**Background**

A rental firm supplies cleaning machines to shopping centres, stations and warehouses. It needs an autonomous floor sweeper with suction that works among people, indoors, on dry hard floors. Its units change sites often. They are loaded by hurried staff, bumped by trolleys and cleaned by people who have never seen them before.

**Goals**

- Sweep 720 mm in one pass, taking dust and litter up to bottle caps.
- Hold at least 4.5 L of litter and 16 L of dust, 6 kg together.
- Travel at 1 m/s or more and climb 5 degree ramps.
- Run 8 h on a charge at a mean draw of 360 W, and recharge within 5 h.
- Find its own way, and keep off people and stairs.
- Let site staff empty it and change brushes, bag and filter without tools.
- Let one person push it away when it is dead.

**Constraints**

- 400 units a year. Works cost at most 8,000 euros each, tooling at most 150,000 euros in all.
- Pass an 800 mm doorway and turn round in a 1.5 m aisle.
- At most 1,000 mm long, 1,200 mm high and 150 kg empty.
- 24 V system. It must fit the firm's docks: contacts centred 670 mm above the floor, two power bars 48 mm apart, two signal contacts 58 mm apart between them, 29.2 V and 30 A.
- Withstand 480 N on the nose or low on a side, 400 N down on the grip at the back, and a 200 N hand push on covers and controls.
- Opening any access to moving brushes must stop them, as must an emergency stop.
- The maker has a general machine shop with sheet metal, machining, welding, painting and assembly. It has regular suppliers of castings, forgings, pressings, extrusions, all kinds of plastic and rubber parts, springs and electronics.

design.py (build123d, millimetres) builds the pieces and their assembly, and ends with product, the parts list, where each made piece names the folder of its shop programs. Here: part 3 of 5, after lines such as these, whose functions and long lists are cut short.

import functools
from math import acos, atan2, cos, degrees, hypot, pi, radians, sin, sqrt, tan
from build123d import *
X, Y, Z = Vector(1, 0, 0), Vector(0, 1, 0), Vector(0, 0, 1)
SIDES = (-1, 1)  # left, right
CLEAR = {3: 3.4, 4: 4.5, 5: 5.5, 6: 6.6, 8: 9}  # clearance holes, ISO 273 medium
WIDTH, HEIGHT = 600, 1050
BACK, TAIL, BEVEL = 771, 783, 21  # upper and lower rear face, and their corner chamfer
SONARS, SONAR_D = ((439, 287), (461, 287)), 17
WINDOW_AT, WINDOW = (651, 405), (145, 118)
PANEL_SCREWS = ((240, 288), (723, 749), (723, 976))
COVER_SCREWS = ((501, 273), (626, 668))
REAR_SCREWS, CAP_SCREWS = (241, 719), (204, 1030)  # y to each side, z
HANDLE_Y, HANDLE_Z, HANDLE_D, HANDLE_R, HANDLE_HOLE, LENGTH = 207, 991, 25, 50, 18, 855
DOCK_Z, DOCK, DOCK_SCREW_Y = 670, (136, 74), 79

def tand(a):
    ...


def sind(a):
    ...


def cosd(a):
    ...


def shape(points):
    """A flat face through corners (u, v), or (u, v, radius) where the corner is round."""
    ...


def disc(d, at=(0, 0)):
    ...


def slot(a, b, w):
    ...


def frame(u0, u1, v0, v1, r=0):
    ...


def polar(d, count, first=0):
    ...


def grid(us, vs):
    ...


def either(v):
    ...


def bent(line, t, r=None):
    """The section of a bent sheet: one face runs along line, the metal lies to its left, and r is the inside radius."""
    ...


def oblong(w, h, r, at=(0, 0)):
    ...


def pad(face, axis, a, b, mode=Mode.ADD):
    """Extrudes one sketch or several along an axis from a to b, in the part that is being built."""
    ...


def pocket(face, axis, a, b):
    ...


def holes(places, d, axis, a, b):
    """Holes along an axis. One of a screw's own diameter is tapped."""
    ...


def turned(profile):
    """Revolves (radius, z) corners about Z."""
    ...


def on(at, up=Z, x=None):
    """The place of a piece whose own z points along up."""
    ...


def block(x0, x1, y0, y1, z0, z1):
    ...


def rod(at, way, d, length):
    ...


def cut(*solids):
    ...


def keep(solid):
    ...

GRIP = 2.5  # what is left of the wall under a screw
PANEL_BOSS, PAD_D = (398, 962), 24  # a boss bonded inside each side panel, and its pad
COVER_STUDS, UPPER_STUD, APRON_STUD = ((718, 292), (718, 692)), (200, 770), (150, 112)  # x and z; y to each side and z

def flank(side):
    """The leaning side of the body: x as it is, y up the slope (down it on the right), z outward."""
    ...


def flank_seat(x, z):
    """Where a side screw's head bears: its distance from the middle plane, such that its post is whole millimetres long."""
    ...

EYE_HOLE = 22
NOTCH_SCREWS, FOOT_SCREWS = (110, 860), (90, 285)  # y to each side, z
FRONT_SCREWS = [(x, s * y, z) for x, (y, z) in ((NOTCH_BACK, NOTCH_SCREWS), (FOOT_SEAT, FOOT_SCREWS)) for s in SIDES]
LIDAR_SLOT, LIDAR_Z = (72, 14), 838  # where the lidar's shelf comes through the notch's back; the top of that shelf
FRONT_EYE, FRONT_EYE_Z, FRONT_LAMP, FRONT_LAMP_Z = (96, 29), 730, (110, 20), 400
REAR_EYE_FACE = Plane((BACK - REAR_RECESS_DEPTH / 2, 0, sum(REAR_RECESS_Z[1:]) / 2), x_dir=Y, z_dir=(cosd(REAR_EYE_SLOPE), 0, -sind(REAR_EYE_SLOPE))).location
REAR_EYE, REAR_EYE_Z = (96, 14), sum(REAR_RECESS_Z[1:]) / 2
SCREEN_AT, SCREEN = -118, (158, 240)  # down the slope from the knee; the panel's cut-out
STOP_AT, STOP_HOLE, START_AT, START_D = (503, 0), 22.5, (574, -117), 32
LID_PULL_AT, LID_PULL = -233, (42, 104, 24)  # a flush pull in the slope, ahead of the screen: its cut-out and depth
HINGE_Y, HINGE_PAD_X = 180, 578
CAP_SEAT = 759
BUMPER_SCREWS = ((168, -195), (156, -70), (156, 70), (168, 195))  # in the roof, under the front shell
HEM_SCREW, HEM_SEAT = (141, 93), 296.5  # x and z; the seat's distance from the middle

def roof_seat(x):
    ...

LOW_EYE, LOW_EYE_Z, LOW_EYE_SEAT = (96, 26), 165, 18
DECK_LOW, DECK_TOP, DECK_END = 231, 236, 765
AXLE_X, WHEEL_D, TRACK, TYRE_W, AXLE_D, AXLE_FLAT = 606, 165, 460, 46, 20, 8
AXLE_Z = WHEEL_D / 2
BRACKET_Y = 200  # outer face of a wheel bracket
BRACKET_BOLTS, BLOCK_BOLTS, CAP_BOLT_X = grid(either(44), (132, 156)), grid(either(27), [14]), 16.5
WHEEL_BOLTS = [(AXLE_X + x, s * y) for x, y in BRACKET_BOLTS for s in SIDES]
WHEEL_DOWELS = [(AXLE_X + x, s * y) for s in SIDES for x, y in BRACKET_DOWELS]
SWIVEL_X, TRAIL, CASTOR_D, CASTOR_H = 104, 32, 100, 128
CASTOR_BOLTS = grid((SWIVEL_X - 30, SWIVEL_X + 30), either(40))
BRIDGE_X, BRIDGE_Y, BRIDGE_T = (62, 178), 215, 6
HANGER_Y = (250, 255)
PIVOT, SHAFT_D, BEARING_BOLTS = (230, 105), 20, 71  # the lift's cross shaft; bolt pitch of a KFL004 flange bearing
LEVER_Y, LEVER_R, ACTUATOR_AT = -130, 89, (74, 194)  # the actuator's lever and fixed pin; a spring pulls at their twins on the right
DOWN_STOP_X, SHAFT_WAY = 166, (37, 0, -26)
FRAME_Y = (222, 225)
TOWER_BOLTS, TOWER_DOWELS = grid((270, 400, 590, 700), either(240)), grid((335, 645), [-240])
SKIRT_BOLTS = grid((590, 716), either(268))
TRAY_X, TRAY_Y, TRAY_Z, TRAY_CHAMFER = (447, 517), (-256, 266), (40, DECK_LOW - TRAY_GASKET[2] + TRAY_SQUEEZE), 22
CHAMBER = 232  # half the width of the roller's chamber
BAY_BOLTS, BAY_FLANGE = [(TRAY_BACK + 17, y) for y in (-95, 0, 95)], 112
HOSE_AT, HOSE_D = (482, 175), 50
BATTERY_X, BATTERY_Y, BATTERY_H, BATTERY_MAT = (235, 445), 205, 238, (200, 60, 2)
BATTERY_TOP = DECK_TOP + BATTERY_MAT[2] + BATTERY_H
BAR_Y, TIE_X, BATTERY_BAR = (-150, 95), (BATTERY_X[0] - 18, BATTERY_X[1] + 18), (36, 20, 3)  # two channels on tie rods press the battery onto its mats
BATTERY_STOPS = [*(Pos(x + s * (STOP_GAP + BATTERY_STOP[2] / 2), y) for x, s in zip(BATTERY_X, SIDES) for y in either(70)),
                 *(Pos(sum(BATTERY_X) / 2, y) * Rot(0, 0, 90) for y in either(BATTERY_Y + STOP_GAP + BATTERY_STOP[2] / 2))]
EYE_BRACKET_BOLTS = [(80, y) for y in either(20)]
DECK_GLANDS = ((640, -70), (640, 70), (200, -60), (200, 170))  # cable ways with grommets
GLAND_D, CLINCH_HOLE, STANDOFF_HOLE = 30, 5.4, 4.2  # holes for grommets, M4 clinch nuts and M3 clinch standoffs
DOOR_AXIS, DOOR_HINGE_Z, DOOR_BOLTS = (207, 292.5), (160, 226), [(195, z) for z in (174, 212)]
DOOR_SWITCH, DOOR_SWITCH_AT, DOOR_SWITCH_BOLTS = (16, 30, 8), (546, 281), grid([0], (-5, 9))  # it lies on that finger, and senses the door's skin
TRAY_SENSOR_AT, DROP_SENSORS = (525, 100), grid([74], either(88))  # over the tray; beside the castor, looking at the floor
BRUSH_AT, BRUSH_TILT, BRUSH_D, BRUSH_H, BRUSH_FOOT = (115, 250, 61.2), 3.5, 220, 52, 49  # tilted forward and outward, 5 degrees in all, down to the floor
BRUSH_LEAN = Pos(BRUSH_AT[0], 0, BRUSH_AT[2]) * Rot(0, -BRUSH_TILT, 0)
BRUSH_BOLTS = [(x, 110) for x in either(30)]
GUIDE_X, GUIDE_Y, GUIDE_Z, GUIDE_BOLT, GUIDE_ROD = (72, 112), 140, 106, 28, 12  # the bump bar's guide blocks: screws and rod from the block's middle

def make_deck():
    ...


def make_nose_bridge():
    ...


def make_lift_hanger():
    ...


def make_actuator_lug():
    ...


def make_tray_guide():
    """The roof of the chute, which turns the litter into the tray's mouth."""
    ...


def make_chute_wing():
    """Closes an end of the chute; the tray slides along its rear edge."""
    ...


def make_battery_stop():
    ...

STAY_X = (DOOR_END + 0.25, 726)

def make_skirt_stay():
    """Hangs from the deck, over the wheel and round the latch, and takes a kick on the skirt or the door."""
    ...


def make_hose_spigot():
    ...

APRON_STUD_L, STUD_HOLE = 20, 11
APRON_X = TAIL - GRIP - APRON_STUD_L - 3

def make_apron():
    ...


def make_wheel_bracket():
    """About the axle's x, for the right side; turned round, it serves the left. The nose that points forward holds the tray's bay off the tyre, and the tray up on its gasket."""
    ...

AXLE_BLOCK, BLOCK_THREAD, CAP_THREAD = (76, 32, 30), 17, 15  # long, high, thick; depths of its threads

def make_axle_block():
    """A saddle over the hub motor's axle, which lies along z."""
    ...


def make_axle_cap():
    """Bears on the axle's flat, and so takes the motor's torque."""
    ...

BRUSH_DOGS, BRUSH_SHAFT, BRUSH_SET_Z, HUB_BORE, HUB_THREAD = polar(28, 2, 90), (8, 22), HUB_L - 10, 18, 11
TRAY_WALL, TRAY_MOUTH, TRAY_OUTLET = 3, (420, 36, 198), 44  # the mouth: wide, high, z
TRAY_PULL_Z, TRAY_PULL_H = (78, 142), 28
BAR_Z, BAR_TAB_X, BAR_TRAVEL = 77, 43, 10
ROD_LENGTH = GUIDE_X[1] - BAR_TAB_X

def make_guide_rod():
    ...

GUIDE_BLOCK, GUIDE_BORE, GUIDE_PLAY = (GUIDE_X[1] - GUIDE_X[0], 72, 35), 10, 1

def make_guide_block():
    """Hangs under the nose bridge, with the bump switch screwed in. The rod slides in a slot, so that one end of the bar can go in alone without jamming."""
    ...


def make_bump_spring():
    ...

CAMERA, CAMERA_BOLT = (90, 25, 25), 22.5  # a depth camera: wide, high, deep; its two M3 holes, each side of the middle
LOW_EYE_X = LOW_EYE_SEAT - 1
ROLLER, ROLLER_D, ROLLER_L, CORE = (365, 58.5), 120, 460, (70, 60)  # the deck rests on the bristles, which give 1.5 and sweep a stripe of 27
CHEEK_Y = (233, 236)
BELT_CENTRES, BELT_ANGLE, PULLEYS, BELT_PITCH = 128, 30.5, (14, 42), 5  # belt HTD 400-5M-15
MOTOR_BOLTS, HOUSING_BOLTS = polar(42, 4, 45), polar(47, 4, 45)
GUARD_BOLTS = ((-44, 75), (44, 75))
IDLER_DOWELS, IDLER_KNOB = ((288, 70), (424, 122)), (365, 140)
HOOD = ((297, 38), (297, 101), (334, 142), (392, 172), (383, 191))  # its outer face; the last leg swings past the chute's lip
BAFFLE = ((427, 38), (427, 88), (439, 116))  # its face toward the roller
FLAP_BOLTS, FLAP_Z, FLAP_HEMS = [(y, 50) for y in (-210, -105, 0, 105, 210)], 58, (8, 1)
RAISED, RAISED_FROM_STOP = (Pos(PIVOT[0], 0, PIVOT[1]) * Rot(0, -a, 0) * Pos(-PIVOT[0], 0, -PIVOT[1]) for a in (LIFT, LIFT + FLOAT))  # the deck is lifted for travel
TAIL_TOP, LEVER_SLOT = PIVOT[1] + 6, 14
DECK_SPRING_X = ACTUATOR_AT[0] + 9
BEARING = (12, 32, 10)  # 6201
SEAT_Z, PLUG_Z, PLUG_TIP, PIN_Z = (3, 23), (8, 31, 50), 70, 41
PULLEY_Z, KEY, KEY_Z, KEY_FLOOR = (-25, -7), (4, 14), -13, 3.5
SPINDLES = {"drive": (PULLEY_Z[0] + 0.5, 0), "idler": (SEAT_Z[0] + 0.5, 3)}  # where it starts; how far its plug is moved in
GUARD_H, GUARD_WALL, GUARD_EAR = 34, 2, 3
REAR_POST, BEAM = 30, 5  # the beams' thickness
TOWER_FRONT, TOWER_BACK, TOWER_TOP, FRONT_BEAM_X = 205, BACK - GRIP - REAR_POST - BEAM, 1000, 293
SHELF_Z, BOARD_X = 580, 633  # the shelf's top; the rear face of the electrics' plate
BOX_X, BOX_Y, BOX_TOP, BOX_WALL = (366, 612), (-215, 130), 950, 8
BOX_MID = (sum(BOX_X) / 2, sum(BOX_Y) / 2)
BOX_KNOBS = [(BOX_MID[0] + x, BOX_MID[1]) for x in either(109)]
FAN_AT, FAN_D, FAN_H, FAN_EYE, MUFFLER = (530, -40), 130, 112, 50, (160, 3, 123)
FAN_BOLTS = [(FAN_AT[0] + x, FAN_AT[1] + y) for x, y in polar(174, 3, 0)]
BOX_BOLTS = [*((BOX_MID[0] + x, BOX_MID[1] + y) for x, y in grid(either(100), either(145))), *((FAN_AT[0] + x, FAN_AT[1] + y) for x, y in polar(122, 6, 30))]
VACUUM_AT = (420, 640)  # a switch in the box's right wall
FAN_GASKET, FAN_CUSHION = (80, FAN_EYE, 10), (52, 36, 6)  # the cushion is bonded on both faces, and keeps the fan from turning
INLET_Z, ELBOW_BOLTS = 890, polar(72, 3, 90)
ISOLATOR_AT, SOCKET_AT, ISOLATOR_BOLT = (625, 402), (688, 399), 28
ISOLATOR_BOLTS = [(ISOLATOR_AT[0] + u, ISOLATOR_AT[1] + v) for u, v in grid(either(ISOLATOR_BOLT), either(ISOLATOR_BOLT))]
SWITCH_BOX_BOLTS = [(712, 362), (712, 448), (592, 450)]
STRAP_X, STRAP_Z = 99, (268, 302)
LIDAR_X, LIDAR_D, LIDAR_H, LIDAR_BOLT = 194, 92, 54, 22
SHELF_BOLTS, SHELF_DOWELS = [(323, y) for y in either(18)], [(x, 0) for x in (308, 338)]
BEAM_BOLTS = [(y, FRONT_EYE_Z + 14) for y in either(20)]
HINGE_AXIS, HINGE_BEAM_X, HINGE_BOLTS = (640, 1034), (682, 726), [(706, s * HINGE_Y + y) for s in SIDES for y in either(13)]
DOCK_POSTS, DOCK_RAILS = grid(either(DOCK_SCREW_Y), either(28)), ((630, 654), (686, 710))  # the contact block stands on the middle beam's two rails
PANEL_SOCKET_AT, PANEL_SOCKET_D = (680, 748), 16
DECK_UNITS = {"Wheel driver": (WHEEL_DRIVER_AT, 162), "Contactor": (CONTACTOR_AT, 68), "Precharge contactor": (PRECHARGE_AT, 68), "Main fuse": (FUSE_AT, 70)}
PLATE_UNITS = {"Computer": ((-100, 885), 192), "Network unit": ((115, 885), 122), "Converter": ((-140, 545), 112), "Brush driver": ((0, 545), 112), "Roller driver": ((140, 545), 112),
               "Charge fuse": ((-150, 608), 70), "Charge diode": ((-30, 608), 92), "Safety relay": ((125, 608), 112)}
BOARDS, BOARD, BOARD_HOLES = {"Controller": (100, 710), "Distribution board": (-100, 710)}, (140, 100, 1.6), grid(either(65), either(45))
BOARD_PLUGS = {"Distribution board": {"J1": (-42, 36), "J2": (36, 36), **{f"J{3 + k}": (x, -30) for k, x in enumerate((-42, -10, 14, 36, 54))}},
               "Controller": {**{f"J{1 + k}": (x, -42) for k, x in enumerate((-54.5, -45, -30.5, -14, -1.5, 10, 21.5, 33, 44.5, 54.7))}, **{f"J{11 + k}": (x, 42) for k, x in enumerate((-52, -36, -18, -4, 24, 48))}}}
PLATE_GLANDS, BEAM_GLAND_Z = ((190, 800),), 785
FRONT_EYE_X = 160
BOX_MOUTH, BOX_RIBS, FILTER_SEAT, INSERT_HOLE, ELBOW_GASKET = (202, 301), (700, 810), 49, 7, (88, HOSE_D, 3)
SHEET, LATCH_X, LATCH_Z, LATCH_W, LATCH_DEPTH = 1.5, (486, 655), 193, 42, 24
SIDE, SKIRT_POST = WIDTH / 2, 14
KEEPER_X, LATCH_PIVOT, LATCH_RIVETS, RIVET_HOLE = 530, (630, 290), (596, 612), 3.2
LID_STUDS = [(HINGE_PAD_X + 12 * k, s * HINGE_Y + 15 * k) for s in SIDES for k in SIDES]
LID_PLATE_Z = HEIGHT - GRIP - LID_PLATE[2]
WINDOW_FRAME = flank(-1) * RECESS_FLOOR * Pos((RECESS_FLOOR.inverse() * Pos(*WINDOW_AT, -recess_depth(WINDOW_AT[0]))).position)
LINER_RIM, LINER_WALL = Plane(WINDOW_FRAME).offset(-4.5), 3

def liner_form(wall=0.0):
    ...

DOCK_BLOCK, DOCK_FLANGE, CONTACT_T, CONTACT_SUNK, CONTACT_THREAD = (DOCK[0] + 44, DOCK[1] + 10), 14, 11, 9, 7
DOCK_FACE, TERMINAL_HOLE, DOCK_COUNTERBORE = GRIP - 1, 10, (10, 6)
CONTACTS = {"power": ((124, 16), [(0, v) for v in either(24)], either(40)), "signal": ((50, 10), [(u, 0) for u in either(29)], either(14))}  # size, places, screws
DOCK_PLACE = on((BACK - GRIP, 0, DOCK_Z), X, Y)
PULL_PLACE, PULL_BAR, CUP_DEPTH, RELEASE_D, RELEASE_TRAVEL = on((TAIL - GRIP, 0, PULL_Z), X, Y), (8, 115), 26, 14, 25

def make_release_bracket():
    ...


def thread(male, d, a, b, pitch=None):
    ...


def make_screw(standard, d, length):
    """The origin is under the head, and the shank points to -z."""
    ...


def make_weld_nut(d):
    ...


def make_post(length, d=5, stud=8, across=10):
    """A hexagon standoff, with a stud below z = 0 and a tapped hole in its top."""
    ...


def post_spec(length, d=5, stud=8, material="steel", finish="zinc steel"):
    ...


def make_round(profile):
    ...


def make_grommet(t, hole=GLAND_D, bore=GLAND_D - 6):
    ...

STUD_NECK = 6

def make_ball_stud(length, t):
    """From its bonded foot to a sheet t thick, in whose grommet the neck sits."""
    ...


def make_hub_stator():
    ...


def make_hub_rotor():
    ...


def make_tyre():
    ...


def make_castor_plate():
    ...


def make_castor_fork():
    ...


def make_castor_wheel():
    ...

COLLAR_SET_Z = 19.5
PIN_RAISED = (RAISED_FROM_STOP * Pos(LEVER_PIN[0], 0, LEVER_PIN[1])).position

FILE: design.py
def make_unit(long, wide, high, span, ribs=0):
    """A boxed driver or computer, with a foot at each end of x."""
    with BuildPart() as unit:
        pad(oblong(long, wide, 3), Z, 0, high)
        pad(oblong(span + 12, wide / 2, 3), Z, 0, 2)
        holes([(u, 0) for u in either(span / 2)], CLEAR[4], Z, 0, 2)
        if ribs:
            pocket([oblong(long / ribs / 2, wide, 0, ((k - (ribs - 1) / 2) * long / ribs * 0.9, 0)) for k in range(ribs)], Z, high - 7, high)
        pad(frame(-long / 3, long / 3, -wide / 2 - 8, 1 - wide / 2), Z, 6, 18)  # its row of keyed plugs
    return unit.part


def make_switchgear(long, wide, high, span, studs):
    """A contactor, diode or fuse holder, with its studs on top; without studs, a relay with its plugs on top."""
    with BuildPart() as gear:
        pad(oblong(long, wide, 6), Z, 0, high)
        pad(oblong(span + 12, 18, 4), Z, 0, 4)
        holes([(u, 0) for u in either(span / 2)], CLEAR[4], Z, 0, 4)
        pad([disc(8, (u, 0)) for u in studs] or oblong(long - 10, 12, 1), Z, high, high + 14)
    return gear.part


TERMINALS = [(BATTERY_X[1] - 40, y) for y in (-95, -30, 35)]  # plus, minus, and the port for charging and CAN


def make_battery():
    with BuildPart() as battery:
        pad(frame(*BATTERY_X, -BATTERY_Y, BATTERY_Y, 8), Z, BATTERY_TOP - BATTERY_H, BATTERY_TOP)
        chamfer(battery.edges().group_by(Axis.Z)[-1], 3)
        pad([disc(18, p) for p in TERMINALS[:2]] + [oblong(20, 30, 3, TERMINALS[2])], Z, BATTERY_TOP, BATTERY_TOP + 12)
        pad([oblong(120, 44, 12, at) - oblong(104, 28, 4, at) for at in grid([sum(BATTERY_X) / 2 - 20], (-100, 45))], Z, BATTERY_TOP, BATTERY_TOP + 8)  # two handles, folded down
    return battery.part


FAN_FOOT = SHELF_Z - 2 - MUFFLER[2]
FAN_TOP = FAN_FOOT + FAN_CUSHION[2] + FAN_H  # its foam ring is squeezed from 10 to 7
FAN_STAGES, FAN_WHEEL, FAN_INLET = (-10, -23, -36), 110, 38  # the undersides of its three wheels, their diameter and their eye


def make_fan_case():
    """z = 0 is its inlet face, whose spokes keep fingers out while the filter is off; the motor hangs below the three stages."""
    with BuildPart() as case:
        r, eye, floor = FAN_D / 2, FAN_INLET / 2, FAN_STAGES[-1] - 2
        turned([(eye, 0), (r, 0, 6), (r, -42), (44, -46), (42, -96), (26, -FAN_H), (0, -FAN_H), (0, -70), (5.04, -70), (5.04, floor), (r - 6, floor), (r - 6, -3), (eye, -3)])
        for z in FAN_STAGES[:-1]:
            pad(disc(FAN_D - 6) - disc(FAN_INLET), Z, z - 6, z - 5)
        pad([Rot(0, 0, 45 * k) * oblong(FAN_INLET + 4, 2, 0) for k in range(4)], Z, -2, 0)
        pocket([oblong(14, 10, 2, p) for p in polar(106, 8)], Z, -50, floor + 1)
    return case.part


def make_fan_impeller():
    with BuildPart() as impeller:
        pad(disc(10), Z, -69.95, FAN_STAGES[0])
        for z in FAN_STAGES:
            pad(disc(FAN_WHEEL), Z, z, z + 1)
            pad([Rot(0, 0, 40 * k) * shape([(18, 0), (17, 1.2), (45, 31), (46, 30)]) for k in range(9)], Z, z + 1, z + 6)
    return impeller.part


CLINCH_NUT = [(2, -0.9), (CLINCH_HOLE / 2, -0.9), (CLINCH_HOLE / 2, 0), (3.95, 0), (3.95, 2), (2, 2)]
INSERT = [(0, -10), (INSERT_HOLE / 2, -10), (INSERT_HOLE / 2, 0), (2.5, 0), (2.5, -8.5), (0, -8.5)]
FILTER = [(0, 41), (55, 41), (55, 10), (24.3, 10), (24.3, 7.9), (22.1, 7.9), (22.1, 4.1), (24.3, 4.1), (24.3, 1), (23.5, 0), (19.5, 0), (19.5, 13), (40, 13), (40, 38), (0, 38)]


def make_o_ring(bore, cord):
    with BuildPart() as ring:
        Torus((bore + cord) / 2, cord / 2)
    return ring.part


BAG, BAG_Y, BAG_Z = (200, 298, 306), 116, 630  # its size, its right face, its bottom


def make_bag():
    with BuildPart() as bag:
        for wall, mode in ((0, Mode.ADD), (1.5, Mode.SUBTRACT)):
            pad(frame(BOX_MID[0] - BAG[0] / 2 + wall, BOX_MID[0] + BAG[0] / 2 - wall, BAG_Z + wall, BAG_Z + BAG[2] - wall, 20 - wall), Y, BAG_Y - BAG[1] + wall, BAG_Y - 5 - wall, mode)
        pad(oblong(90, 80, 8, (HOSE_AT[0], INLET_Z)), Y, BAG_Y - 5, BAG_Y - 1)
        holes([(HOSE_AT[0], INLET_Z)], 0.97 * HOSE_D, Y, BAG_Y - 10, BAG_Y)
    return bag.part


ELBOW_R, ELBOW_LOW, ELBOW_Y = 36, INLET_Z - 76, BOX_Y[1] + 2  # its flange squeezes a foam ring from 3 to 2


def make_elbow():
    x, y = HOSE_AT
    with BuildPart() as elbow:
        with BuildLine():
            FilletPolyline((x, y, ELBOW_LOW), (x, y, INLET_Z), (x, BAG_Y - 9, INLET_Z), radius=ELBOW_R)
        with BuildSketch(Plane((x, y, ELBOW_LOW))):
            Circle(HOSE_D / 2)
        sweep()
        pad(disc(ELBOW_GASKET[0], (x, INLET_Z)), Y, ELBOW_Y, ELBOW_Y + 4)
        with BuildLine():
            FilletPolyline((x, y, ELBOW_LOW), (x, y, INLET_Z), (x, BAG_Y - 9, INLET_Z), radius=ELBOW_R)
        with BuildSketch(Plane((x, y, ELBOW_LOW))):
            Circle(HOSE_D / 2 - 2.5)
        sweep(mode=Mode.SUBTRACT)
        holes([(x + u, INLET_Z + v) for u, v in ELBOW_BOLTS], CLEAR[5], Y, ELBOW_Y, ELBOW_Y + 4)
    return elbow.part


HOSE_Z = (DECK_TOP + 10, ELBOW_LOW + 30)


def make_hose_clip():
    with BuildPart() as clip:
        pad([disc(HOSE_D + 7.6), frame(HOSE_D / 2 + 2, HOSE_D / 2 + 11, -10, 10, 2)], Z, -5, 5)
        holes([(0, 0)], HOSE_D + 6, Z, -5, 5)
    return clip.part


def make_tray_pull():
    (low, high), x, y = TRAY_PULL_Z, sum(TRAY_X) / 2, TRAY_Y[0]
    with BuildPart() as pull:
        pad(frame(x - 6, x + 6, low - 9, high + 9, 3), Y, y - 4, y)
        pad(frame(y - TRAY_PULL_H, y - 3, low + 8, high - 8, 2), X, x - 5, x + 5)
        pocket(frame(y - 22, y + 1, low + 13, high - 13, 3), X, x - 7, x + 7)
        holes([(x, z) for z in TRAY_PULL_Z], CLEAR[4], Y, y - 4, y)
    return pull.part


def make_lidar():
    with BuildPart() as lidar:
        r = LIDAR_D / 2
        turned([(0, 0), (r, 0), (r, 7), (r - 1.5, 8), (r - 1.5, LIDAR_H - 6), (r, LIDAR_H - 5), (r, LIDAR_H, 2), (0, LIDAR_H)])
        holes(polar(2 * LIDAR_BOLT, 3), 4, Z, 0, 7)
    return lidar.part


def make_depth_camera():
    """Looks toward -x from x = 0; tapped in its back and underneath."""
    w, h, deep = CAMERA
    with BuildPart() as camera:
        pad(oblong(w, h, 10), X, 0, deep)
        holes([(y, 0) for y in (-28, 0, 28)], 11, X, 0, 1)
        holes([(y, 0) for y in either(CAMERA_BOLT)], 3, X, deep - 6, deep)
        holes([(19, y) for y in either(CAMERA_BOLT)], 3, Z, -h / 2, 6 - h / 2)
    return camera.part


def make_status_lamp():
    with BuildPart() as lamp:
        pad(oblong(FRONT_LAMP[0] - 0.1, FRONT_LAMP[1] - 0.1, 8.45), Z, -14, 0)
    return lamp.part


def make_rear_camera():
    """Bonded into the roof of the rear recess; its face looks down."""
    with BuildPart() as camera:
        pad(oblong(REAR_EYE[0] - 0.1, REAR_EYE[1] - 0.1, 5.45, (0, REAR_EYE_Z)), X, BACK - 36, BACK)
        split(bisect_by=Plane(REAR_EYE_FACE).offset(1), keep=Keep.BOTTOM)
        cut(*[REAR_EYE_FACE * rod((u, 0, 0), Z, 10, 2) for u in (-28, 0, 28)])
    return camera.part


SIDE_CAMERA = [(0, -22), (EYE_HOLE / 2 - 0.1, -22), (EYE_HOLE / 2 - 0.1, 0), (12.5, 0), (12.5, 2), (8.5, 3), (8, 2), (5, 4.5, 8), (0, 5)]
SONAR = [(0, -16), (SONAR_D / 2 - 0.1, -16), (SONAR_D / 2 - 0.1, 0), (9, 0), (9, 0.6), (0, 0.6)]
START_BUTTON = [(0, -26), (START_D / 2 - 0.1, -26), (START_D / 2 - 0.1, 0), (18, 0), (18, 0.8), (15, 0.8), (13, -9), (8, -9), (8, -4, 2), (0, -4)]
STOP_BODY = [(0, -48), (10.5, -48), (10.5, -14), (11, -14), (11, 3), (13.5, 3), (13.5, 9), (7.04, 9), (7.04, -8), (0, -8)]

STOP_BUTTON = [(0, -4), (7, -4), (7, 13), (15.5, 13), (15.5, 22, 2.5), (0, 22)]
SOCKET = [(0, -22), (12, -22), (12, 0), (19, 0), (19, 3), (16, 3), (16, 14), (12.5, 14), (12.5, 5), (0, 5)]


def make_charging_socket():
    with BuildPart() as socket:
        turned(SOCKET)
        pad([disc(4, (u, 0)) for u in either(5.5)], Z, 5, 12)
        pad(frame(-9, 9, 15, 25, 2), Z, 0, 14)  # the hinge of its cap
        pad([disc(32, (0, 29)), frame(-7, 7, 10, 20)], Y, 19, 24)  # the cap stands open
    return socket.part


def make_isolator():
    with BuildPart() as body:
        pad(oblong(72, 72, 7), Z, 0, 22)
        pad(disc(52), Z, -22, 0)
        pad([disc(9, (u, 0)) for u in either(14)], Z, -38, -22)
        holes(grid(either(ISOLATOR_BOLT), either(ISOLATOR_BOLT)), CLEAR[4], Z, 0, 22)
        holes(grid(either(ISOLATOR_BOLT), either(ISOLATOR_BOLT)), 8, Z, 17, 22)
        holes([(0, 0)], 14.08, Z, 4, 22)
        holes([(0, 0)], 20.2, Z, 4, 8.1)
    return body.part


def make_isolator_knob():
    with BuildPart() as knob:
        turned([(0, 4.05), (10, 4.05), (10, 8), (7, 8), (7, 22.05), (25, 22.05), (24, 28), (0, 28)])
        pad(shape([(-7, -24, 3), (7, -24, 3), (5, 24, 3), (-5, 24, 3)]), Z, 28, 41)
    return knob.part


def make_screen():
    with BuildPart() as screen:
        pad(oblong(SCREEN[0] + 14, SCREEN[1] + 14, 10), Z, 0, 1.2)
        pad(oblong(SCREEN[0] - 2, SCREEN[1] - 2, 8), Z, -14, 0)
    return screen.part


def make_lid_pull():
    """The fingers go in at the front, and under the lip."""
    long, wide, deep = LID_PULL
    with BuildPart() as pull:
        pad(oblong(long + 6, wide + 6, 10), Z, 0, 1.2)
        pad(oblong(long - 0.4, wide - 0.4, 8.3), Z, -deep, 0)
        pocket(oblong(long - 4, wide - 4, 6.5), Z, 2 - deep, -2)
        pocket(oblong(24, wide - 4, 6.5, (14 - long / 2, 0)), Z, -2, 1.2)
    return pull.part


STRIKER, STRIKER_AT = (24, 9, 1), WINDOW_FRAME * Pos(0, 7 - WINDOW[1] / 2, -4)


def make_window_catch():
    """Sits on the floor of the switch box, behind the pane's hem."""
    with BuildPart() as catch:
        add(STRIKER_AT * block(*either(STRIKER[0] / 2), -12, STRIKER[1] / 2, -22, 0))
        keep(liner_form(LINER_WALL))
    return catch.part


CLIP_Z = 6


def make_cable_clip():
    """Self-adhesive; the cable runs along x."""
    with BuildPart() as clip:
        pad(oblong(19, 19, 2), Z, 0, 1.5)
        pad(disc(10, (0, CLIP_Z)), X, -3, 3)
        holes([(0, CLIP_Z)], 5.5, X, -3, 3)
    return clip.part


def make_lid_hinge():
    """The fixed half of a gooseneck torque hinge, about its axis."""
    foot = TOWER_TOP + BEAM - HINGE_AXIS[1]
    with BuildPart() as hinge:
        pad(frame(44, 78, -21, 21, 3), Z, foot, foot + 3)
        for s in SIDES:
            pad(shape([(-8, 8, 7), (-8, -8, 7), (46, foot + 1), (58, foot + 1), (58, foot + 10), (6, 8, 6)]), Y, s * 6.05 - 3, s * 6.05 + 3)
        pad(disc(8), Y, -9, 9)
        holes([(x - HINGE_AXIS[0], y - HINGE_Y) for x, y in HINGE_BOLTS[2:]], CLEAR[5], Z, foot, foot + 3)
    return hinge.part


def make_lid_arm():
    """The gooseneck passes under the rims of lid and cap."""
    top, x, tip = LID_PLATE_Z - HINGE_AXIS[1], HINGE_PAD_X - HINGE_AXIS[0], (42 * cosd(315), 42 * sind(315))
    with BuildPart() as arm:
        pad(disc(91), Y, -3, 3)
        pocket([disc(77), shape([(0, 0), (1.5 * tip[0], 1.5 * tip[1]), (70, -40), (70, 60), (-70, 60), (-70, top - 5), (-20, top - 5)])], Y, -3, 3)
        pad([slot((0, 0), tip, 8), disc(15), frame(x - 14, -41, top - 12, top - 1)], Y, -3, 3)
        pad(oblong(40, 52, 5, (x, 0)), Z, top - 2, top)
        holes([(0, 0)], 8.06, Y, -3, 3)
        holes([(u - HINGE_AXIS[0], v - HINGE_Y) for u, v in LID_STUDS[2:]], CLEAR[4], Z, top - 2, top)
    return arm.part


def make_door_hinge():
    """The fixed leaf and pin of an offset hinge: x rearward from the pin, y toward the robot's middle, z about the middle."""
    h, reach = (DOOR_HINGE_Z[1] - DOOR_HINGE_Z[0]) / 2, DOOR_AXIS[1] - HANGER_Y[1]
    with BuildPart() as leaf:
        pad([frame(-1.5, 1.5, 0, reach), frame(-20, 0, reach - 5, reach)], Z, -h, h)
        holes([(0, 0)], 13, Z, 12 - h, h - 12)
        pad(disc(10), Z, -h, 12 - h)
        pad(disc(10), Z, h - 12, h)
        pad(disc(5), Z, -h, h)
        holes([(x - DOOR_AXIS[0], z - sum(DOOR_HINGE_Z) / 2) for x, z in DOOR_BOLTS], 5, Y, reach - 5, reach)
    return leaf.part


def make_door_leaf():
    h, skin = (DOOR_HINGE_Z[1] - DOOR_HINGE_Z[0]) / 2 - 12.1, DOOR_AXIS[1] - SIDE + SHEET
    with BuildPart() as leaf:
        pad([disc(10), frame(0, 32, skin, skin + 3)], Z, -h, h)
        holes([(0, 0)], 5.08, Z, -h, h)
    return leaf.part


# The draw latch has x rearward from its pivot, and z outward from the pocket's floor.
LATCH_PIN_Z = LATCH_PIVOT[1] - (SIDE - LATCH_DEPTH)


def make_latch_base():
    with BuildPart() as base:
        pad(frame(-42, 8, -7.4, 7.4), Z, 0, 2)
        pad(shape([(-8, 1), (8, 1), (4, LATCH_PIN_Z + 4, 3), (-4, LATCH_PIN_Z + 4, 3)]), Y, -7.4, 7.4)
        pad(disc(4, (0, LATCH_PIN_Z)), Y, -10.5, 10.5)
        holes([(x - LATCH_PIVOT[0], 0) for x in LATCH_RIVETS], RIVET_HOLE, Z, 0, 2)
    return base.part


def make_latch_lever():
    """The lever with its bowed draw blade, whose hook lies behind the keeper."""
    hook = KEEPER_X - LATCH_PIVOT[0]
    with BuildPart() as lever:
        pad(shape([(-62, 16), (-40, 8), (6, 8, 3), (9, 22, 3), (-62, 22)]), Y, -10, 10)
        pocket(frame(-63, 10, 0, 20.5), Y, -7.5, 7.5)
        pad(bent([(hook, 9), (hook, 18.3), (hook + 28, 27), (-30, 21)], 1.5, 0.5), Y, -7.5, 7.5)
        holes([(0, LATCH_PIN_Z)], 4.08, Y, -11, 11)
    return lever.part


def make_keeper():
    with BuildPart() as keeper:
        pad(bent([(-22, 0), (2, 0), (2, 18)], 2, 1), Y, -11, 11)
        holes([(-16, y) for y in either(6)], RIVET_HOLE, Z, 0, 2)
    return keeper.part


# ---------------------------------------------------------------- where the pieces stand
def turn(side):
    """Half a turn for a piece that serves both sides."""
    return Rot(0, 0, 90 - 90 * side)


def beside(side, x, z):
    """A place on the left or right side's face."""
    return flank(side) * Pos(x, -side * z)


def under(x, y, z):
    return on((x, y, z), -Z)


def copies(piece, places):
    return [place * piece for place in places]


WHEELS = [Pos(AXLE_X, 0) * turn(s) for s in SIDES]
HUBS = [wheel * on((0, BRACKET_Y, AXLE_Z), Y, -X) for wheel in WHEELS]
AXLE_CAPS = [hub * on((0, -AXLE_FLAT, -6 - AXLE_BLOCK[2] / 2), Y, X) for hub in HUBS]
CASTOR_AXLE = (SWIVEL_X - TRAIL, 0, CASTOR_D / 2)
BRUSH_BRACKETS = [Pos(0, s * BRUSH_AT[1]) * BRUSH_LEAN * turn(-s) for s in SIDES]
BRUSHES = [bracket * Rot(BRUSH_TILT, 0, 0) for bracket in BRUSH_BRACKETS]
BRUSH_MOTORS, BRUSH_MOTOR, BRUSH_MOTOR_BOLTS = [brush * Pos(0, 0, BRUSH_FOOT + 3) for brush in BRUSHES], (38, 112), polar(28, 4, 45)
GUIDES = [Pos(sum(GUIDE_X) / 2, s * GUIDE_Y, CASTOR_H) * turn(s) for s in SIDES]
RODS = [on((BAR_TAB_X, s * (GUIDE_Y - GUIDE_ROD), GUIDE_Z), X) for s in SIDES]
SWITCH_FACE, SWITCH_L = BAR_TAB_X + BAR_TRAVEL + 1, 65  # it switches after 3 to 4.5 of the bar's travel
BUMP_SWITCHES = [on((SWITCH_FACE, s * (GUIDE_Y + GUIDE_ROD), GUIDE_Z), X) for s in SIDES]
BIG_WASHER = (15, 5.3, 1.2)
SENSOR_L, DOOR_SWITCHES = 40, [turn(s) * Pos(s * DOOR_SWITCH_AT[0], DOOR_SWITCH_AT[1], DECK_TOP) for s in SIDES]
TRAY_SENSOR, DROP_PLACES = Pos(*TRAY_SENSOR_AT, TRAY_Z[1] + 4), [Pos(*p, CASTOR_H - 8) for p in DROP_SENSORS]
SENSOR_NUTS = [*(switch * Pos(0, 0, GUIDE_X[0] - 6 - SWITCH_FACE) for switch in BUMP_SWITCHES), *(Pos(*p, CASTOR_H + BRIDGE_T) for p in DROP_SENSORS), Pos(*TRAY_SENSOR_AT, DECK_TOP)]
DOWELS = [*(RAISED * on((x, -CHEEK_Y[0], z), -Y) for x, z in IDLER_DOWELS), *(Pos(*p, DECK_LOW) for p in TOWER_DOWELS), *(under(*p, DECK_TOP) for p in WHEEL_DOWELS), *(under(*p, LIDAR_Z - 2) for p in SHELF_DOWELS)]
RELEASE, VACUUM_PLACE = PULL_PLACE * Pos(0, 0, 2 - CUP_DEPTH), on((VACUUM_AT[0], BOX_Y[1], VACUUM_AT[1]), Y)
PANEL_SOCKETS = [on((PANEL_SOCKET_AT[0], s * FRAME_Y[1], PANEL_SOCKET_AT[1]), s * Y) for s in SIDES]
DECK_SPRING_PLACE = on((DECK_SPRING_X, -LEVER_Y, ACTUATOR_AT[1]), X)
DRIVE_END, IDLER_END = (RAISED * on((ROLLER[0], y, ROLLER[1]), way, X) for y, way in ((CHEEK_Y[0], -Y), (-CHEEK_Y[1], Y)))
ENDS = (DRIVE_END, IDLER_END)
PLUGS = [end * Pos(0, 0, shift) for end, (_, shift) in zip(ENDS, SPINDLES.values())]
SPINDLE_WASHERS = [end * Pos(0, 0, start - 0.5) * Rot(180, 0, 0) for end, (start, _) in zip(ENDS, SPINDLES.values())]
BEARINGS = [end * Pos(0, 0, SEAT_Z[0] + k * BEARING[2]) for end in ENDS for k in range(2)]
BELT_PLACE = DRIVE_END * Rot(0, 0, BELT_ANGLE)
ROLLER_MOTOR_PLACE, ROLLER_MOTOR = BELT_PLACE * Pos(0, BELT_CENTRES), (57, 110)
FLANGE_BEARINGS = [on((PIVOT[0], s * HANGER_Y[1], PIVOT[1]), s * Y, X) for s in SIDES]
ACTUATOR_PINS = [Vector(ACTUATOR_AT[0], LEVER_Y, ACTUATOR_AT[1]), PIN_RAISED + Y * LEVER_Y]
ACTUATOR_WAY = (ACTUATOR_PINS[1] - ACTUATOR_PINS[0]).normalized()
ACTUATOR = on(ACTUATOR_PINS[0], ACTUATOR_WAY.cross(Y), ACTUATOR_WAY)
BOX_LID_Z, STUD_L, TIE_L = BOX_TOP + 3, 135, 260  # the box's foam gasket is squeezed from 4 to 3
ON_DECK = {name: Pos(*at, DECK_TOP) * Rot(0, 0, -90) for name, (at, _) in DECK_UNITS.items()}
ON_PLATE = {name: on((BOARD_X, *at), X, Y) for name, at in [*((name, at) for name, (at, _) in PLATE_UNITS.items()), *BOARDS.items()]}
UNIT_SIZES = {"Wheel driver": (150, 70, 45), "Contactor": (56, 40, 55), "Main fuse": (58, 30, 30), "Computer": (180, 120, 60), "Network unit": (110, 80, 35),
              "Roller driver": (100, 70, 35), "Brush driver": (100, 70, 35), "Converter": (100, 70, 35), "Precharge contactor": (56, 48, 55), "Charge fuse": (58, 30, 22), "Charge diode": (80, 40, 22), "Safety relay": (100, 40, 22)}
UNIT_STUDS = {**dict.fromkeys(("Main fuse", "Contactor", "Precharge contactor", "Charge fuse"), either(15)), "Charge diode": (-24, 0, 24), "Safety relay": ()}
SPANS = {name: span for name, (_, span) in {**DECK_UNITS, **PLATE_UNITS}.items()}
BOARD_POST, HEM_POST = 10, 27
ISOLATOR, SOCKET_PLACE = (on((x, -FRAME_Y[1] - 3, z), -Y, X) for x, z in (ISOLATOR_AT, SOCKET_AT))
DOOR_HINGES = [Pos(DOOR_AXIS[0], s * DOOR_AXIS[1], sum(DOOR_HINGE_Z) / 2) * Rot(90 + 90 * s, 0, 0) for s in SIDES]
LID_HINGES = [Pos(HINGE_AXIS[0], s * HINGE_Y, HINGE_AXIS[1]) for s in SIDES]
STOP_PLACE, SOFT_WASHER, ROOF_SPACER = Pos(*STOP_AT, HEIGHT), (12, 5.5, 4), (16, 5.5, 12)


def in_pockets(x, along=X):
    """A place on the floor of each latch pocket."""
    return [on((x, s * (SIDE - LATCH_DEPTH), LATCH_Z), s * Y, along) for s in SIDES]


def post_length(x, z):
    return round(flank_seat(x, z) - GRIP - FRAME_Y[1])


def side_posts(*screws):
    return [on((x, s * FRAME_Y[1], z), s * Y) for x, z in screws for s in SIDES]


def side_screws(screws):
    return [on((x, s * flank_seat(x, z), z), s * Y) for s in SIDES for x, z in screws]


def behind(place, z, spots=((0, 0),)):
    """Screws that go in along a place's own z, with their heads at z."""
    return [place * on((*p, z), -Z) for p in spots]


def upon(place, z, spots=((0, 0),)):
    return [place * Pos(*p, z) for p in spots]


def set_screw(place, z, reach):
    return place * on((reach, 0, z), X)


def feet(name):
    return [(u, 0) for u in either(SPANS[name] / 2)]


PULL_NUTS, SEALING_WASHER = [on((sum(TRAY_X) / 2, TRAY_Y[0] + TRAY_WALL, z), Y) for z in TRAY_PULL_Z], (9, 4.3, 1.5)
# Where a sheet is thinner than its screw, it has a nut: the sheet, the nut's name, and its places.
NUTS = [
    ("Deck-1", "Weld nut M8", [*(under(*p, DECK_LOW) for p in TOWER_BOLTS), *(Pos(*p, DECK_TOP) for p in WHEEL_BOLTS)]),
    ("Nose bridge-1", "Weld nut M8", [Pos(*p, CASTOR_H + BRIDGE_T) for p in (*CASTOR_BOLTS, (DOWN_STOP_X, LEVER_Y))]),
    *((f"Lift hanger-{n}", "Weld nut M8", behind(bearing, HANGER_Y[0] - HANGER_Y[1], [(0, v) for v in either(BEARING_BOLTS / 2)])) for n, bearing in enumerate(FLANGE_BEARINGS, 1)),
    ("Idler cheek-1", "Weld nut M6", [RAISED * on((IDLER_KNOB[0], -CHEEK_Y[0], IDLER_KNOB[1]), Y, X)]),
    *((name, "Weld nut M5", [on((x, s * FRAME_Y[0], z), -s * Y) for x, z in PANEL_SCREWS + COVER_SCREWS]) for name, s in zip(("Left frame-1", "Right frame-1"), SIDES)),
    ("Shelf-1", "Weld nut M5", [under(*p, SHELF_Z - 2) for p in FAN_BOLTS]),
    *((name, "Clinch nut", [RAISED * on((x, *p), way) for p in FLAP_BOLTS]) for name, x, way in (("Hood-1", HOOD[0][0] + 2, X), ("Baffle-1", BAFFLE[0][0], -X))),
    ("Drive cheek-1", "Clinch nut", upon(BELT_PLACE, 0, GUARD_BOLTS)),
    ("Low camera bracket-1", "Clinch nut", [under(*p, DECK_LOW - 3) for p in EYE_BRACKET_BOLTS]),
    ("Left frame-1", "Clinch nut", [on((x, -FRAME_Y[0], z), Y) for x, z in SWITCH_BOX_BOLTS + ISOLATOR_BOLTS]),
    ("Electrics plate-1", "Clinch nut", [p for name in PLATE_UNITS for p in behind(ON_PLATE[name], -2, feet(name))]),
]
KEEPER_RIVETS = [p for place in in_pockets(KEEPER_X) for p in upon(place, 2, [(-16, y) for y in either(6)])]
BASE_RIVETS = [p for place in in_pockets(0) for p in upon(place, 2, [(x, 0) for x in LATCH_RIVETS])]
TERMINAL_L, TERMINAL_STUD, TERMINAL_POSTS = 12, 6, behind(DOCK_PLACE, DOCK_FACE - CONTACT_SUNK, CONTACTS["power"][1])
LID_CABLE_Y, CLIP_X = (45, 25, 5), (560, 696)
CABLE_CLIPS = [on((x, y, z), -Z, X) for x, z in zip(CLIP_X, (LID_PLATE_Z, TOWER_TOP)) for y in LID_CABLE_Y]
BOX_INSERTS = [*(Pos(*p, BOX_TOP) for p in BOX_KNOBS), *(under(*p, SHELF_Z) for p in BOX_BOLTS), *(on((HOSE_AT[0] + u, BOX_Y[1], INLET_Z + v), Y) for u, v in ELBOW_BOLTS)]
# Each kind of ball stud: its length, the sheet's thickness, and the places of its grommets.
BALL_STUDS = {"Apron stud": (APRON_STUD_L, 3, [on((APRON_X + 3, y, APRON_STUD[1]), -X) for y in either(APRON_STUD[0])]),
              **{name: (post_length(x, z), 3, [on((x, s * FRAME_Y[1], z), -s * Y) for s in SIDES]) for name, (x, z) in zip(("Low cover stud", "High cover stud"), COVER_STUDS)},
              "Rear cover stud": (REAR_POST, BEAM, [on((TOWER_BACK + BEAM, y, UPPER_STUD[1]), -X) for y in either(UPPER_STUD[0])])}
DOCK_POST = round(BACK - GRIP - DOCK_FLANGE - TOWER_BACK - BEAM)
# Each set of screws or posts: what it is, and its places. Cover screws and those in rubber have a nylon patch; all others go in with thread locker.
SETS = {
    "wheel brackets": ("Cap screw M8x20", [p for wheel in WHEELS for p in behind(wheel, DECK_LOW - 6, BRACKET_BOLTS)]),
    "axle blocks": ("Button screw M8x20", [p for hub in HUBS for p in upon(hub, 0, BLOCK_BOLTS)]),
    "axle caps": ("Cap screw M6x20", [p for cap in AXLE_CAPS for p in behind(cap, -8, [(x, 0) for x in either(CAP_BOLT_X)])]),
    "castor": ("Cap screw M8x20", [under(*p, CASTOR_H - 4) for p in CASTOR_BOLTS]),
    "down stop": ("Hexagon bolt M8x25", [under(DOWN_STOP_X, LEVER_Y, TAIL_TOP + 5.3)]),  # the lever meets its head only over a deep hollow, or when the roller is worn out
    "guide blocks": ("Cap screw M5x40", [p for guide in GUIDES for p in behind(guide, -GUIDE_BLOCK[2], [(0, y) for y in either(GUIDE_BOLT)])]),
    "bump bar": ("Button screw M6x12", [p for guide in RODS for p in behind(guide, -3)]),
    "guide rods": ("Cap screw M5x10", [guide * Pos(0, 0, ROD_LENGTH + BIG_WASHER[2]) for guide in RODS]),
    "low camera": ("Cap screw M3x8", [on((LOW_EYE_X + CAMERA[2] + 3, y, LOW_EYE_Z), X) for y in either(CAMERA_BOLT)]),
    "low camera bracket": ("Button screw M4x10", [Pos(*p, DECK_TOP) for p in EYE_BRACKET_BOLTS]),
    "brush motors": ("Cap screw M3x8", [p for brush in BRUSHES for p in behind(brush, BRUSH_FOOT, BRUSH_MOTOR_BOLTS)]),
    "brush hubs": ("Set screw M5x12", [set_screw(brush, BRUSH_SET_Z, BRUSH_SHAFT[0] / 2 - 1 + 12) for brush in BRUSHES]),
    "brush dogs": ("Cap screw M4x8", [p for brush in BRUSHES for p in behind(brush, 0, BRUSH_DOGS)]),
    "brush brackets": ("Button screw M6x12", [b * on((x, BRUSH_AT[1] - BRIDGE_Y - 3, z), -Y) for b in BRUSH_BRACKETS for x, z in BRUSH_BOLTS]),
    "flaps": ("Button screw M4x8", [RAISED * on((x, *p), way) for x, way in ((HOOD[0][0] - 4, -X), (BAFFLE[0][0] + 6, X)) for p in FLAP_BOLTS]),
    "bearing housings": ("Button screw M4x8", [p for end in ENDS for p in behind(end, -3, HOUSING_BOLTS)]),
    "spindles": ("Cap screw M5x10", [washer * Pos(0, 0, BIG_WASHER[2]) for washer in SPINDLE_WASHERS]),
    "roller motor": ("Button screw M4x8", behind(ROLLER_MOTOR_PLACE, -3, MOTOR_BOLTS)),
    "motor pulley": ("Set screw M4x5", [set_screw(ROLLER_MOTOR_PLACE, PULLEY_Z[0] - 3.5, 8)]),
    "belt guard": ("Button screw M4x8", behind(BELT_PLACE, -3 - GUARD_EAR, GUARD_BOLTS)),
    "flange bearings": ("Cap screw M8x20", [p for bearing in FLANGE_BEARINGS for p in upon(bearing, 8, [(0, v) for v in either(BEARING_BOLTS / 2)])]),
    "bearing collars": ("Set screw M4x5", [set_screw(bearing, COLLAR_SET_Z, SHAFT_D / 2 + 5) for bearing in FLANGE_BEARINGS]),
    "tray bay": ("Button screw M5x8", [under(*p, DECK_LOW - 2) for p in BAY_BOLTS]),
    "tray pull": ("Cap screw M4x12", [on((sum(TRAY_X) / 2, TRAY_Y[0] - 4, z), -Y) for z in TRAY_PULL_Z]),
    "tie rods": (f"Stud M5x{TIE_L}", [Pos(*p, DECK_LOW + TIE_L) for p in grid(TIE_X, BAR_Y)]),
    "deck units": ("Button screw M4x8", [p for name, place in ON_DECK.items() for p in upon(place, 2 if name == "Wheel driver" else 4, feet(name))]),
    "door switches": ("Button screw M3x12", [p for switch in DOOR_SWITCHES for p in upon(switch, DOOR_SWITCH[2], DOOR_SWITCH_BOLTS)]),
    "tower": ("Cap screw M8x16", [Pos(*p, DECK_TOP + 3) for p in TOWER_BOLTS]),
    "plate units": ("Button screw M4x6", [p for name in PLATE_UNITS if name not in UNIT_STUDS for p in upon(ON_PLATE[name], 2, feet(name))]),
    "plate switchgear": ("Button screw M4x8", [p for name in PLATE_UNITS if name in UNIT_STUDS for p in upon(ON_PLATE[name], 4, feet(name))]),
    "boards": ("Button screw M3x6", [p for name in BOARDS for p in upon(ON_PLATE[name], BOARD_POST + BOARD[2], BOARD_HOLES)]),
    "elbow": ("Button screw M5x12", [on((HOSE_AT[0] + u, ELBOW_Y + 4, INLET_Z + v), Y) for u, v in ELBOW_BOLTS]),
    "bag box": ("Button screw M5x8", [under(*p, SHELF_Z - 2) for p in BOX_BOLTS]),
    "fan studs": (f"Stud M5x{STUD_L}", [Pos(*p, SHELF_Z - 0.5) for p in FAN_BOLTS]),
    "switch box": ("Button screw M4x8", [on((x, -FRAME_Y[1] - 3, z), -Y) for x, z in SWITCH_BOX_BOLTS]),
    "isolator": ("Cap screw M4x25", upon(ISOLATOR, 17, grid(either(ISOLATOR_BOLT), either(ISOLATOR_BOLT)))),
    "front camera": ("Cap screw M3x8", [under(FRONT_EYE_X + 19, y, FRONT_EYE_Z - CAMERA[1] / 2 - 3) for y in either(CAMERA_BOLT)]),
    "front camera bracket": ("Button screw M5x8", [on((FRONT_BEAM_X - BEAM - 3, *p), -X) for p in BEAM_BOLTS]),
    "lidar": ("Button screw M4x10", behind(Pos(LIDAR_X, 0), LIDAR_Z - BEAM, polar(2 * LIDAR_BOLT, 3))),
    "lidar shelf": ("Button screw M5x10", [under(*p, LIDAR_Z - 2 * BEAM) for p in SHELF_BOLTS]),
    "hem posts": (f"Post M5x{HEM_POST}", [on((HEM_SCREW[0], s * HANGER_Y[1], HEM_SCREW[1]), s * Y) for s in SIDES]),
    "bumper hem": ("Button screw M5x20", [on((HEM_SCREW[0], s * HEM_SEAT, HEM_SCREW[1]), s * Y) for s in SIDES]),
    "bumper roof": ("Button screw M5x20", [Pos(x, y, roof_seat(x)) for x, y in BUMPER_SCREWS]),
    "notch posts": ("Post M5x35", [on((FRONT_BEAM_X - BEAM, s * NOTCH_SCREWS[0], NOTCH_SCREWS[1]), -X) for s in SIDES]),
    "foot posts": ("Post M5x20", [on((STRAP_X, s * FOOT_SCREWS[0], FOOT_SCREWS[1]), -X) for s in SIDES]),
    "front shell": ("Cover screw M5x12", [on(p, -X) for p in FRONT_SCREWS]),
    "door hinges": ("Button screw M5x10", [on((x, s * HANGER_Y[0], z), -s * Y) for s in SIDES for x, z in DOOR_BOLTS]),
    "skirt posts": (f"Post M5x{SKIRT_POST}", [Pos(*p, DECK_TOP) for p in SKIRT_BOLTS]),
    "skirts": ("Button screw M5x8", [Pos(*p, DECK_TOP + SKIRT_POST + SHEET) for p in SKIRT_BOLTS]),
    "low posts": (f"Post M5x{post_length(*PANEL_SCREWS[0])}", side_posts(PANEL_SCREWS[0], COVER_SCREWS[0])),
    "waist posts": (f"Post M5x{post_length(*PANEL_SCREWS[1])}", side_posts(PANEL_SCREWS[1])),
    "high posts": (f"Post M5x{post_length(*PANEL_SCREWS[2])}", side_posts(PANEL_SCREWS[2])),
    "cover posts": (f"Post M5x{post_length(*COVER_SCREWS[1])}", side_posts(COVER_SCREWS[1])),
    "side covers": ("Cover screw M5x12", side_screws(COVER_SCREWS)),
    "side panels": ("Cover screw M5x12", side_screws(PANEL_SCREWS)),
    "panel bosses": ("Button screw M5x12", [on((PANEL_BOSS[0], s * FRAME_Y[0], PANEL_BOSS[1]), -s * Y) for s in SIDES]),
    "contacts": ("Cap screw M4x12", [p for _, places, screws in CONTACTS.values() for x, y in places for p in behind(DOCK_PLACE, -DOCK_FLANGE, [(x + u, y) for u in screws])]),
    "terminals": ("Button screw M5x8", [post * Pos(0, 0, TERMINAL_L) for post in TERMINAL_POSTS]),
    "dock posts": (f"Post M5x{DOCK_POST}", upon(DOCK_PLACE, -DOCK_FLANGE - DOCK_POST, DOCK_POSTS)),
    "contact block": ("Cap screw M5x16", upon(DOCK_PLACE, -DOCK_COUNTERBORE[1], DOCK_POSTS)),
    "cover on block": ("Cover screw M5x16", upon(DOCK_PLACE, GRIP, [(u, 0) for u in either(DOCK_SCREW_Y)])),
    "rear posts": (f"Post M5x{REAR_POST}", [on((TOWER_BACK + BEAM, s * REAR_SCREWS[0], REAR_SCREWS[1]), X) for s in SIDES]),
    "lower rear cover": ("Cover screw M5x12", [on((BACK, s * REAR_SCREWS[0], REAR_SCREWS[1]), X) for s in SIDES]),
    "handle": ("Cap screw M8x55", [on((TOWER_BACK, s * HANDLE_Y, HANDLE_Z), -X) for s in SIDES]),
    "lid hinges": ("Button screw M5x8", [Pos(*p, TOWER_TOP + BEAM + 3) for p in HINGE_BOLTS]),
    "cap posts": (f"Post M5x{SKIRT_POST}", [on((TOWER_BACK + BEAM, s * CAP_SCREWS[0], CAP_SCREWS[1]), X) for s in SIDES]),
    "top cap": ("Cover screw M5x12", [on((CAP_SEAT, s * CAP_SCREWS[0], CAP_SCREWS[1]), X) for s in SIDES]),
}
STANDARDS = {"Cap screw": "ISO4762", "Button screw": "ISO7380", "Cover screw": "ISO7380", "Set screw": "ISO4026", "Hexagon bolt": "ISO4017", "Stud": "ROD"}
CUSHIONED = ("notch posts", "foot posts", "cap posts")  # a rubber washer lies between these and the formed wall


def size_of(name):
    kind, size = name.rsplit(" ", 1)
    return kind, *(float(v) if "." in v else int(v) for v in size.lstrip("M").split("x"))


def hardware(name):
    """All copies of one size of screw or post."""
    kind, d, length = size_of(name)
    return copies(make_post(length, d) if kind == "Post" else make_screw(STANDARDS[kind], d, length), [p for size, places in SETS.values() if size == name for p in places])


def members(key):
    """The names of a set's copies."""
    name, places = SETS[key]
    first = sum(len(SETS[k][1]) for k in list(SETS)[:list(SETS).index(key)] if SETS[k][0] == name)
    return [f"{name}-{first + k + 1}" for k in range(len(places))]


def nuts(name):
    """All copies of one kind of nut in a sheet."""
    piece = make_round(CLINCH_NUT) if name == "Clinch nut" else make_weld_nut(int(name[-1]))
    return copies(piece, [p for _, kind, places in NUTS if kind == name for p in places])


def nuts_in(*sheets):
    """The names and places of the nuts in some sheets."""
    listed = [(sheet, kind, p) for sheet, kind, places in NUTS for p in places]
    return {f"{kind}-{sum(other == kind for _, other, _ in listed[:k + 1])}": p for k, (sheet, kind, p) in enumerate(listed) if sheet in sheets}


def ball_studs(name):
    length, t, places = BALL_STUDS[name]
    return copies(make_ball_stud(length, t), [p * Pos(0, 0, -length) for p in places])


def stud_grommets(t):
    return copies(make_grommet(t, STUD_HOLE, STUD_NECK), [p for _, sheet, places in BALL_STUDS.values() if sheet == t for p in places])


def unit(name):
    return make_switchgear(*UNIT_SIZES[name], SPANS[name], UNIT_STUDS[name]) if name in UNIT_STUDS else make_unit(*UNIT_SIZES[name], SPANS[name], 6 + 6 * (name == "Computer"))


# ---------------------------------------------------------------- helpers for the product's description
def xyz(v):
    return [round(c, 4) + 0.0 for c in Vector(v)]


def axis_of(place, way=Z):
    return (place * Pos(way)).position - place.position


def each(name, count=2):
    return [f"{name}-{k + 1}" for k in range(count)]


def put(names, way, travel=80, **more):
    return {"put": [names] if isinstance(names, str) else names, "from": xyz(way), "travel": travel, **more}


def led(names, *moves):
    return {"put": [names] if isinstance(names, str) else names, "path": [xyz(move) for move in moves]}


def group(name, first, *steps):
    return {"group": name, "steps": [{"put": [first]}, *steps]}


def part_of(key, k):
    """The left (0) or right (1) half of a set."""
    names = members(key)
    return names[k * len(names) // 2:(k + 1) * len(names) // 2]


def fasten(key, k=None, reach=0, then=()):
    """The steps that drive a set, or half of it. A screw deep inside comes by the moves of then, and for reach along its axis."""
    ways = {}
    for name, place in zip(members(key), SETS[key][1]):
        if k is None or name in part_of(key, k):
            ways.setdefault(tuple(xyz(axis_of(place))), []).append(name)
    kind, _, length = size_of(SETS[key][0])
    return [led(names, Vector(way) * (reach or (10 if kind == "Post" else length + 2)), *then) for way, names in ways.items()]


def set_nuts(sheet):
    ways = {}
    for name, place in nuts_in(sheet).items():
        ways.setdefault(tuple(xyz(axis_of(place))), []).append(name)
    return [put(names, way, 10) for way, names in ways.items()]


def with_nuts(sheet):
    """A sheet with its nuts, as a group of the sheet's name."""
    return group(sheet.lower(), sheet, *set_nuts(sheet))


def made(material, finish, *names, **more):
    return {name: {"folder": name.lower().replace(" ", "_"), "material": material, "finish": finish, **more} for name in names}


def bought(what, material, finish, grams=None, *threads, **more):
    return {"bought": what, "material": material, "finish": finish, **({"grams": grams} if grams else {}), **({"threads": list(threads)} if threads else {}), **more}


def tapped(d, spots, a, b):
    return [thread(False, d, (*p, a), (*p, b)) for p in spots]

def hardware_spec(name):
    kind, d, length = size_of(name)
    return post_spec(length, d) if kind == "Post" else {"bought": f"{STANDARDS[kind]} {name.split()[-1]}", **({"finish": "blackened steel"} if kind == "Cover screw" else {})}


def joined(kind, *pairs):
    return [[a, b, kind] for a, b in pairs]


def hinge(name, base, at, axis, span=None, **more):
    return {"name": name, "type": "hinge", "on": base, "moves": name, "at": xyz(at), "axis": xyz(axis), **({"range": list(span)} if span else {}), **more}


def slide(name, base, at, axis, span, **more):
    return {**hinge(name, base, at, axis, span, **more), "type": "slide"}


def cable(d, colour, *corners, radius=None):
    """A cable along straight runs with round bends. A body's name among the corners holds for those that follow."""
    body, points = "frame", []
    for corner in corners:
        if isinstance(corner, str):
            body = corner
        else:
            points.append((body, Vector(corner)))
    legs = [b - a for (_, a), (_, b) in zip(points, points[1:])]
    ways = [leg.normalized() for leg in legs]
    through = [(*points[0], ways[0])]
    for (body, p), a, b in zip(points[1:], ways, ways[1:]):
        reach = (radius or 3.2 * d) * tand(a.get_angle(b) / 2)
        through += [(body, p - a * reach, a), (body, p + b * reach, b)]
    return {"d": d, "finish": f"{colour} rubber", "through": [[body, xyz(p), xyz(way)] for body, p, way in [*through, (*points[-1], ways[-1])]]}


def from_board(name, plug, x):
    """Out of a board's plug to a depth behind the electrics' plate."""
    p = (ON_PLATE[name] * Pos(*BOARD_PLUGS[name][plug], BOARD_POST + BOARD[2])).position
    return [p, Vector(x, p.Y, p.Z)]


def from_unit(name, u, drop, x=None):
    """Out of a unit's row of plugs by drop, and on to a depth."""
    place = {**ON_DECK, **ON_PLATE}[name] * Pos(u, -UNIT_SIZES[name][1] / 2 - 8, 12)
    p = (place * Pos(0, -drop)).position
    return [place.position, p] + ([Vector(x, p.Y, p.Z)] if x else [])


def stud(name, side, z):
    """Up from a stud of the fuse or a contactor to a height."""
    p = (ON_DECK[name] * Pos(-15 * side, 0, UNIT_SIZES[name][2] + 14)).position
    return [p, Vector(p.X, p.Y, z)]


def from_top(name, u, x):
    """Out of a stud or plug on top of the plate's switchgear, to a depth."""
    p = (ON_PLATE[name] * Pos(u, 0, UNIT_SIZES[name][2] + 14)).position
    return [p, Vector(x, p.Y, p.Z)]


def back(points):
    return points[::-1]


def forward(side, z, gland, dx, dy):
    """Along the gap beside the battery, and across to above a front grommet."""
    y, (gx, gy) = side * (BATTERY_Y + FRAME_Y[0]) / 2, DECK_GLANDS[gland]
    return [(BOARD_X - 60, y, z), (gx + dx, y, z), (gx + dx, gy + dy, z)]


def past_hose(z, u, v):
    """From the front along the right frame, and through the plate's grommet."""
    y, (gy, gz) = FRAME_Y[0] - 10, PLATE_GLANDS[0]
    return [(BOX_X[0] - 25, y, z), (HOSE_AT[0] + 50, y, z), (BOARD_X - 35, gy + u, gz + v), (BOARD_X + 40 + 3 * u, gy + u, gz + v)]


if __name__ == "__main__":
    assembly = Compound(children=[
        make_deck(),  # Deck-1
        make_nose_bridge(),  # Nose bridge-1
        *copies(make_lift_hanger(), [Pos(0, -HANGER_Y[1]), Pos(0, HANGER_Y[0])]),  # Lift hanger
        *nuts("Weld nut M8"),  # Weld nut M8
        *nuts("Weld nut M6"),  # Weld nut M6
        *nuts("Weld nut M5"),  # Weld nut M5
        *copies(make_actuator_lug(), [Pos(0, LEVER_Y), Pos(0, -LEVER_Y)]),  # Actuator lug
        make_tray_guide(),  # Tray guide-1
        *copies(make_chute_wing(), [Pos(0, -CHAMBER), Pos(0, CHAMBER - 3)]),  # Chute wing
        *copies(make_battery_stop(), BATTERY_STOPS),  # Battery stop
        make_release_bracket(),  # Release bracket-1
        Pos(*HOSE_AT, DECK_LOW) * make_hose_spigot(),  # Hose spigot-1
        make_apron(),  # Apron-1
        *copies(make_skirt_stay(), [Pos(x, 0) * turn(s) for x in STAY_X for s in SIDES]),  # Skirt stay
        *copies(make_grommet(DECK_TOP - DECK_LOW), [*(Pos(*p, DECK_LOW) for p in DECK_GLANDS), on((FRONT_BEAM_X - BEAM, 0, BEAM_GLAND_Z), X)]),  # Grommet
        *copies(make_wheel_bracket(), WHEELS),  # Wheel bracket
        *copies(make_axle_block(), [hub * Pos(0, 0, -6) for hub in HUBS]),  # Axle block
        *copies(make_axle_cap(), AXLE_CAPS),  # Axle cap
        *copies(make_hub_stator(), HUBS),  # Hub motor stator
        *copies(make_hub_rotor(), HUBS),  # Hub motor rotor
        *copies(make_tyre(), HUBS),  # Tyre
        Pos(SWIVEL_X, 0) * make_castor_plate(),  # Castor plate-1
        Pos(SWIVEL_X, 0) * make_castor_fork(),  # Castor fork-1
        on(CASTOR_AXLE, Y) * make_castor_wheel(),  # Castor wheel-1
        *copies(make_guide_block(), GUIDES),  # Guide block
        *copies(make_guide_rod(), RODS),  # Guide rod
        *copies(make_bump_spring(), RODS),  # Bump spring
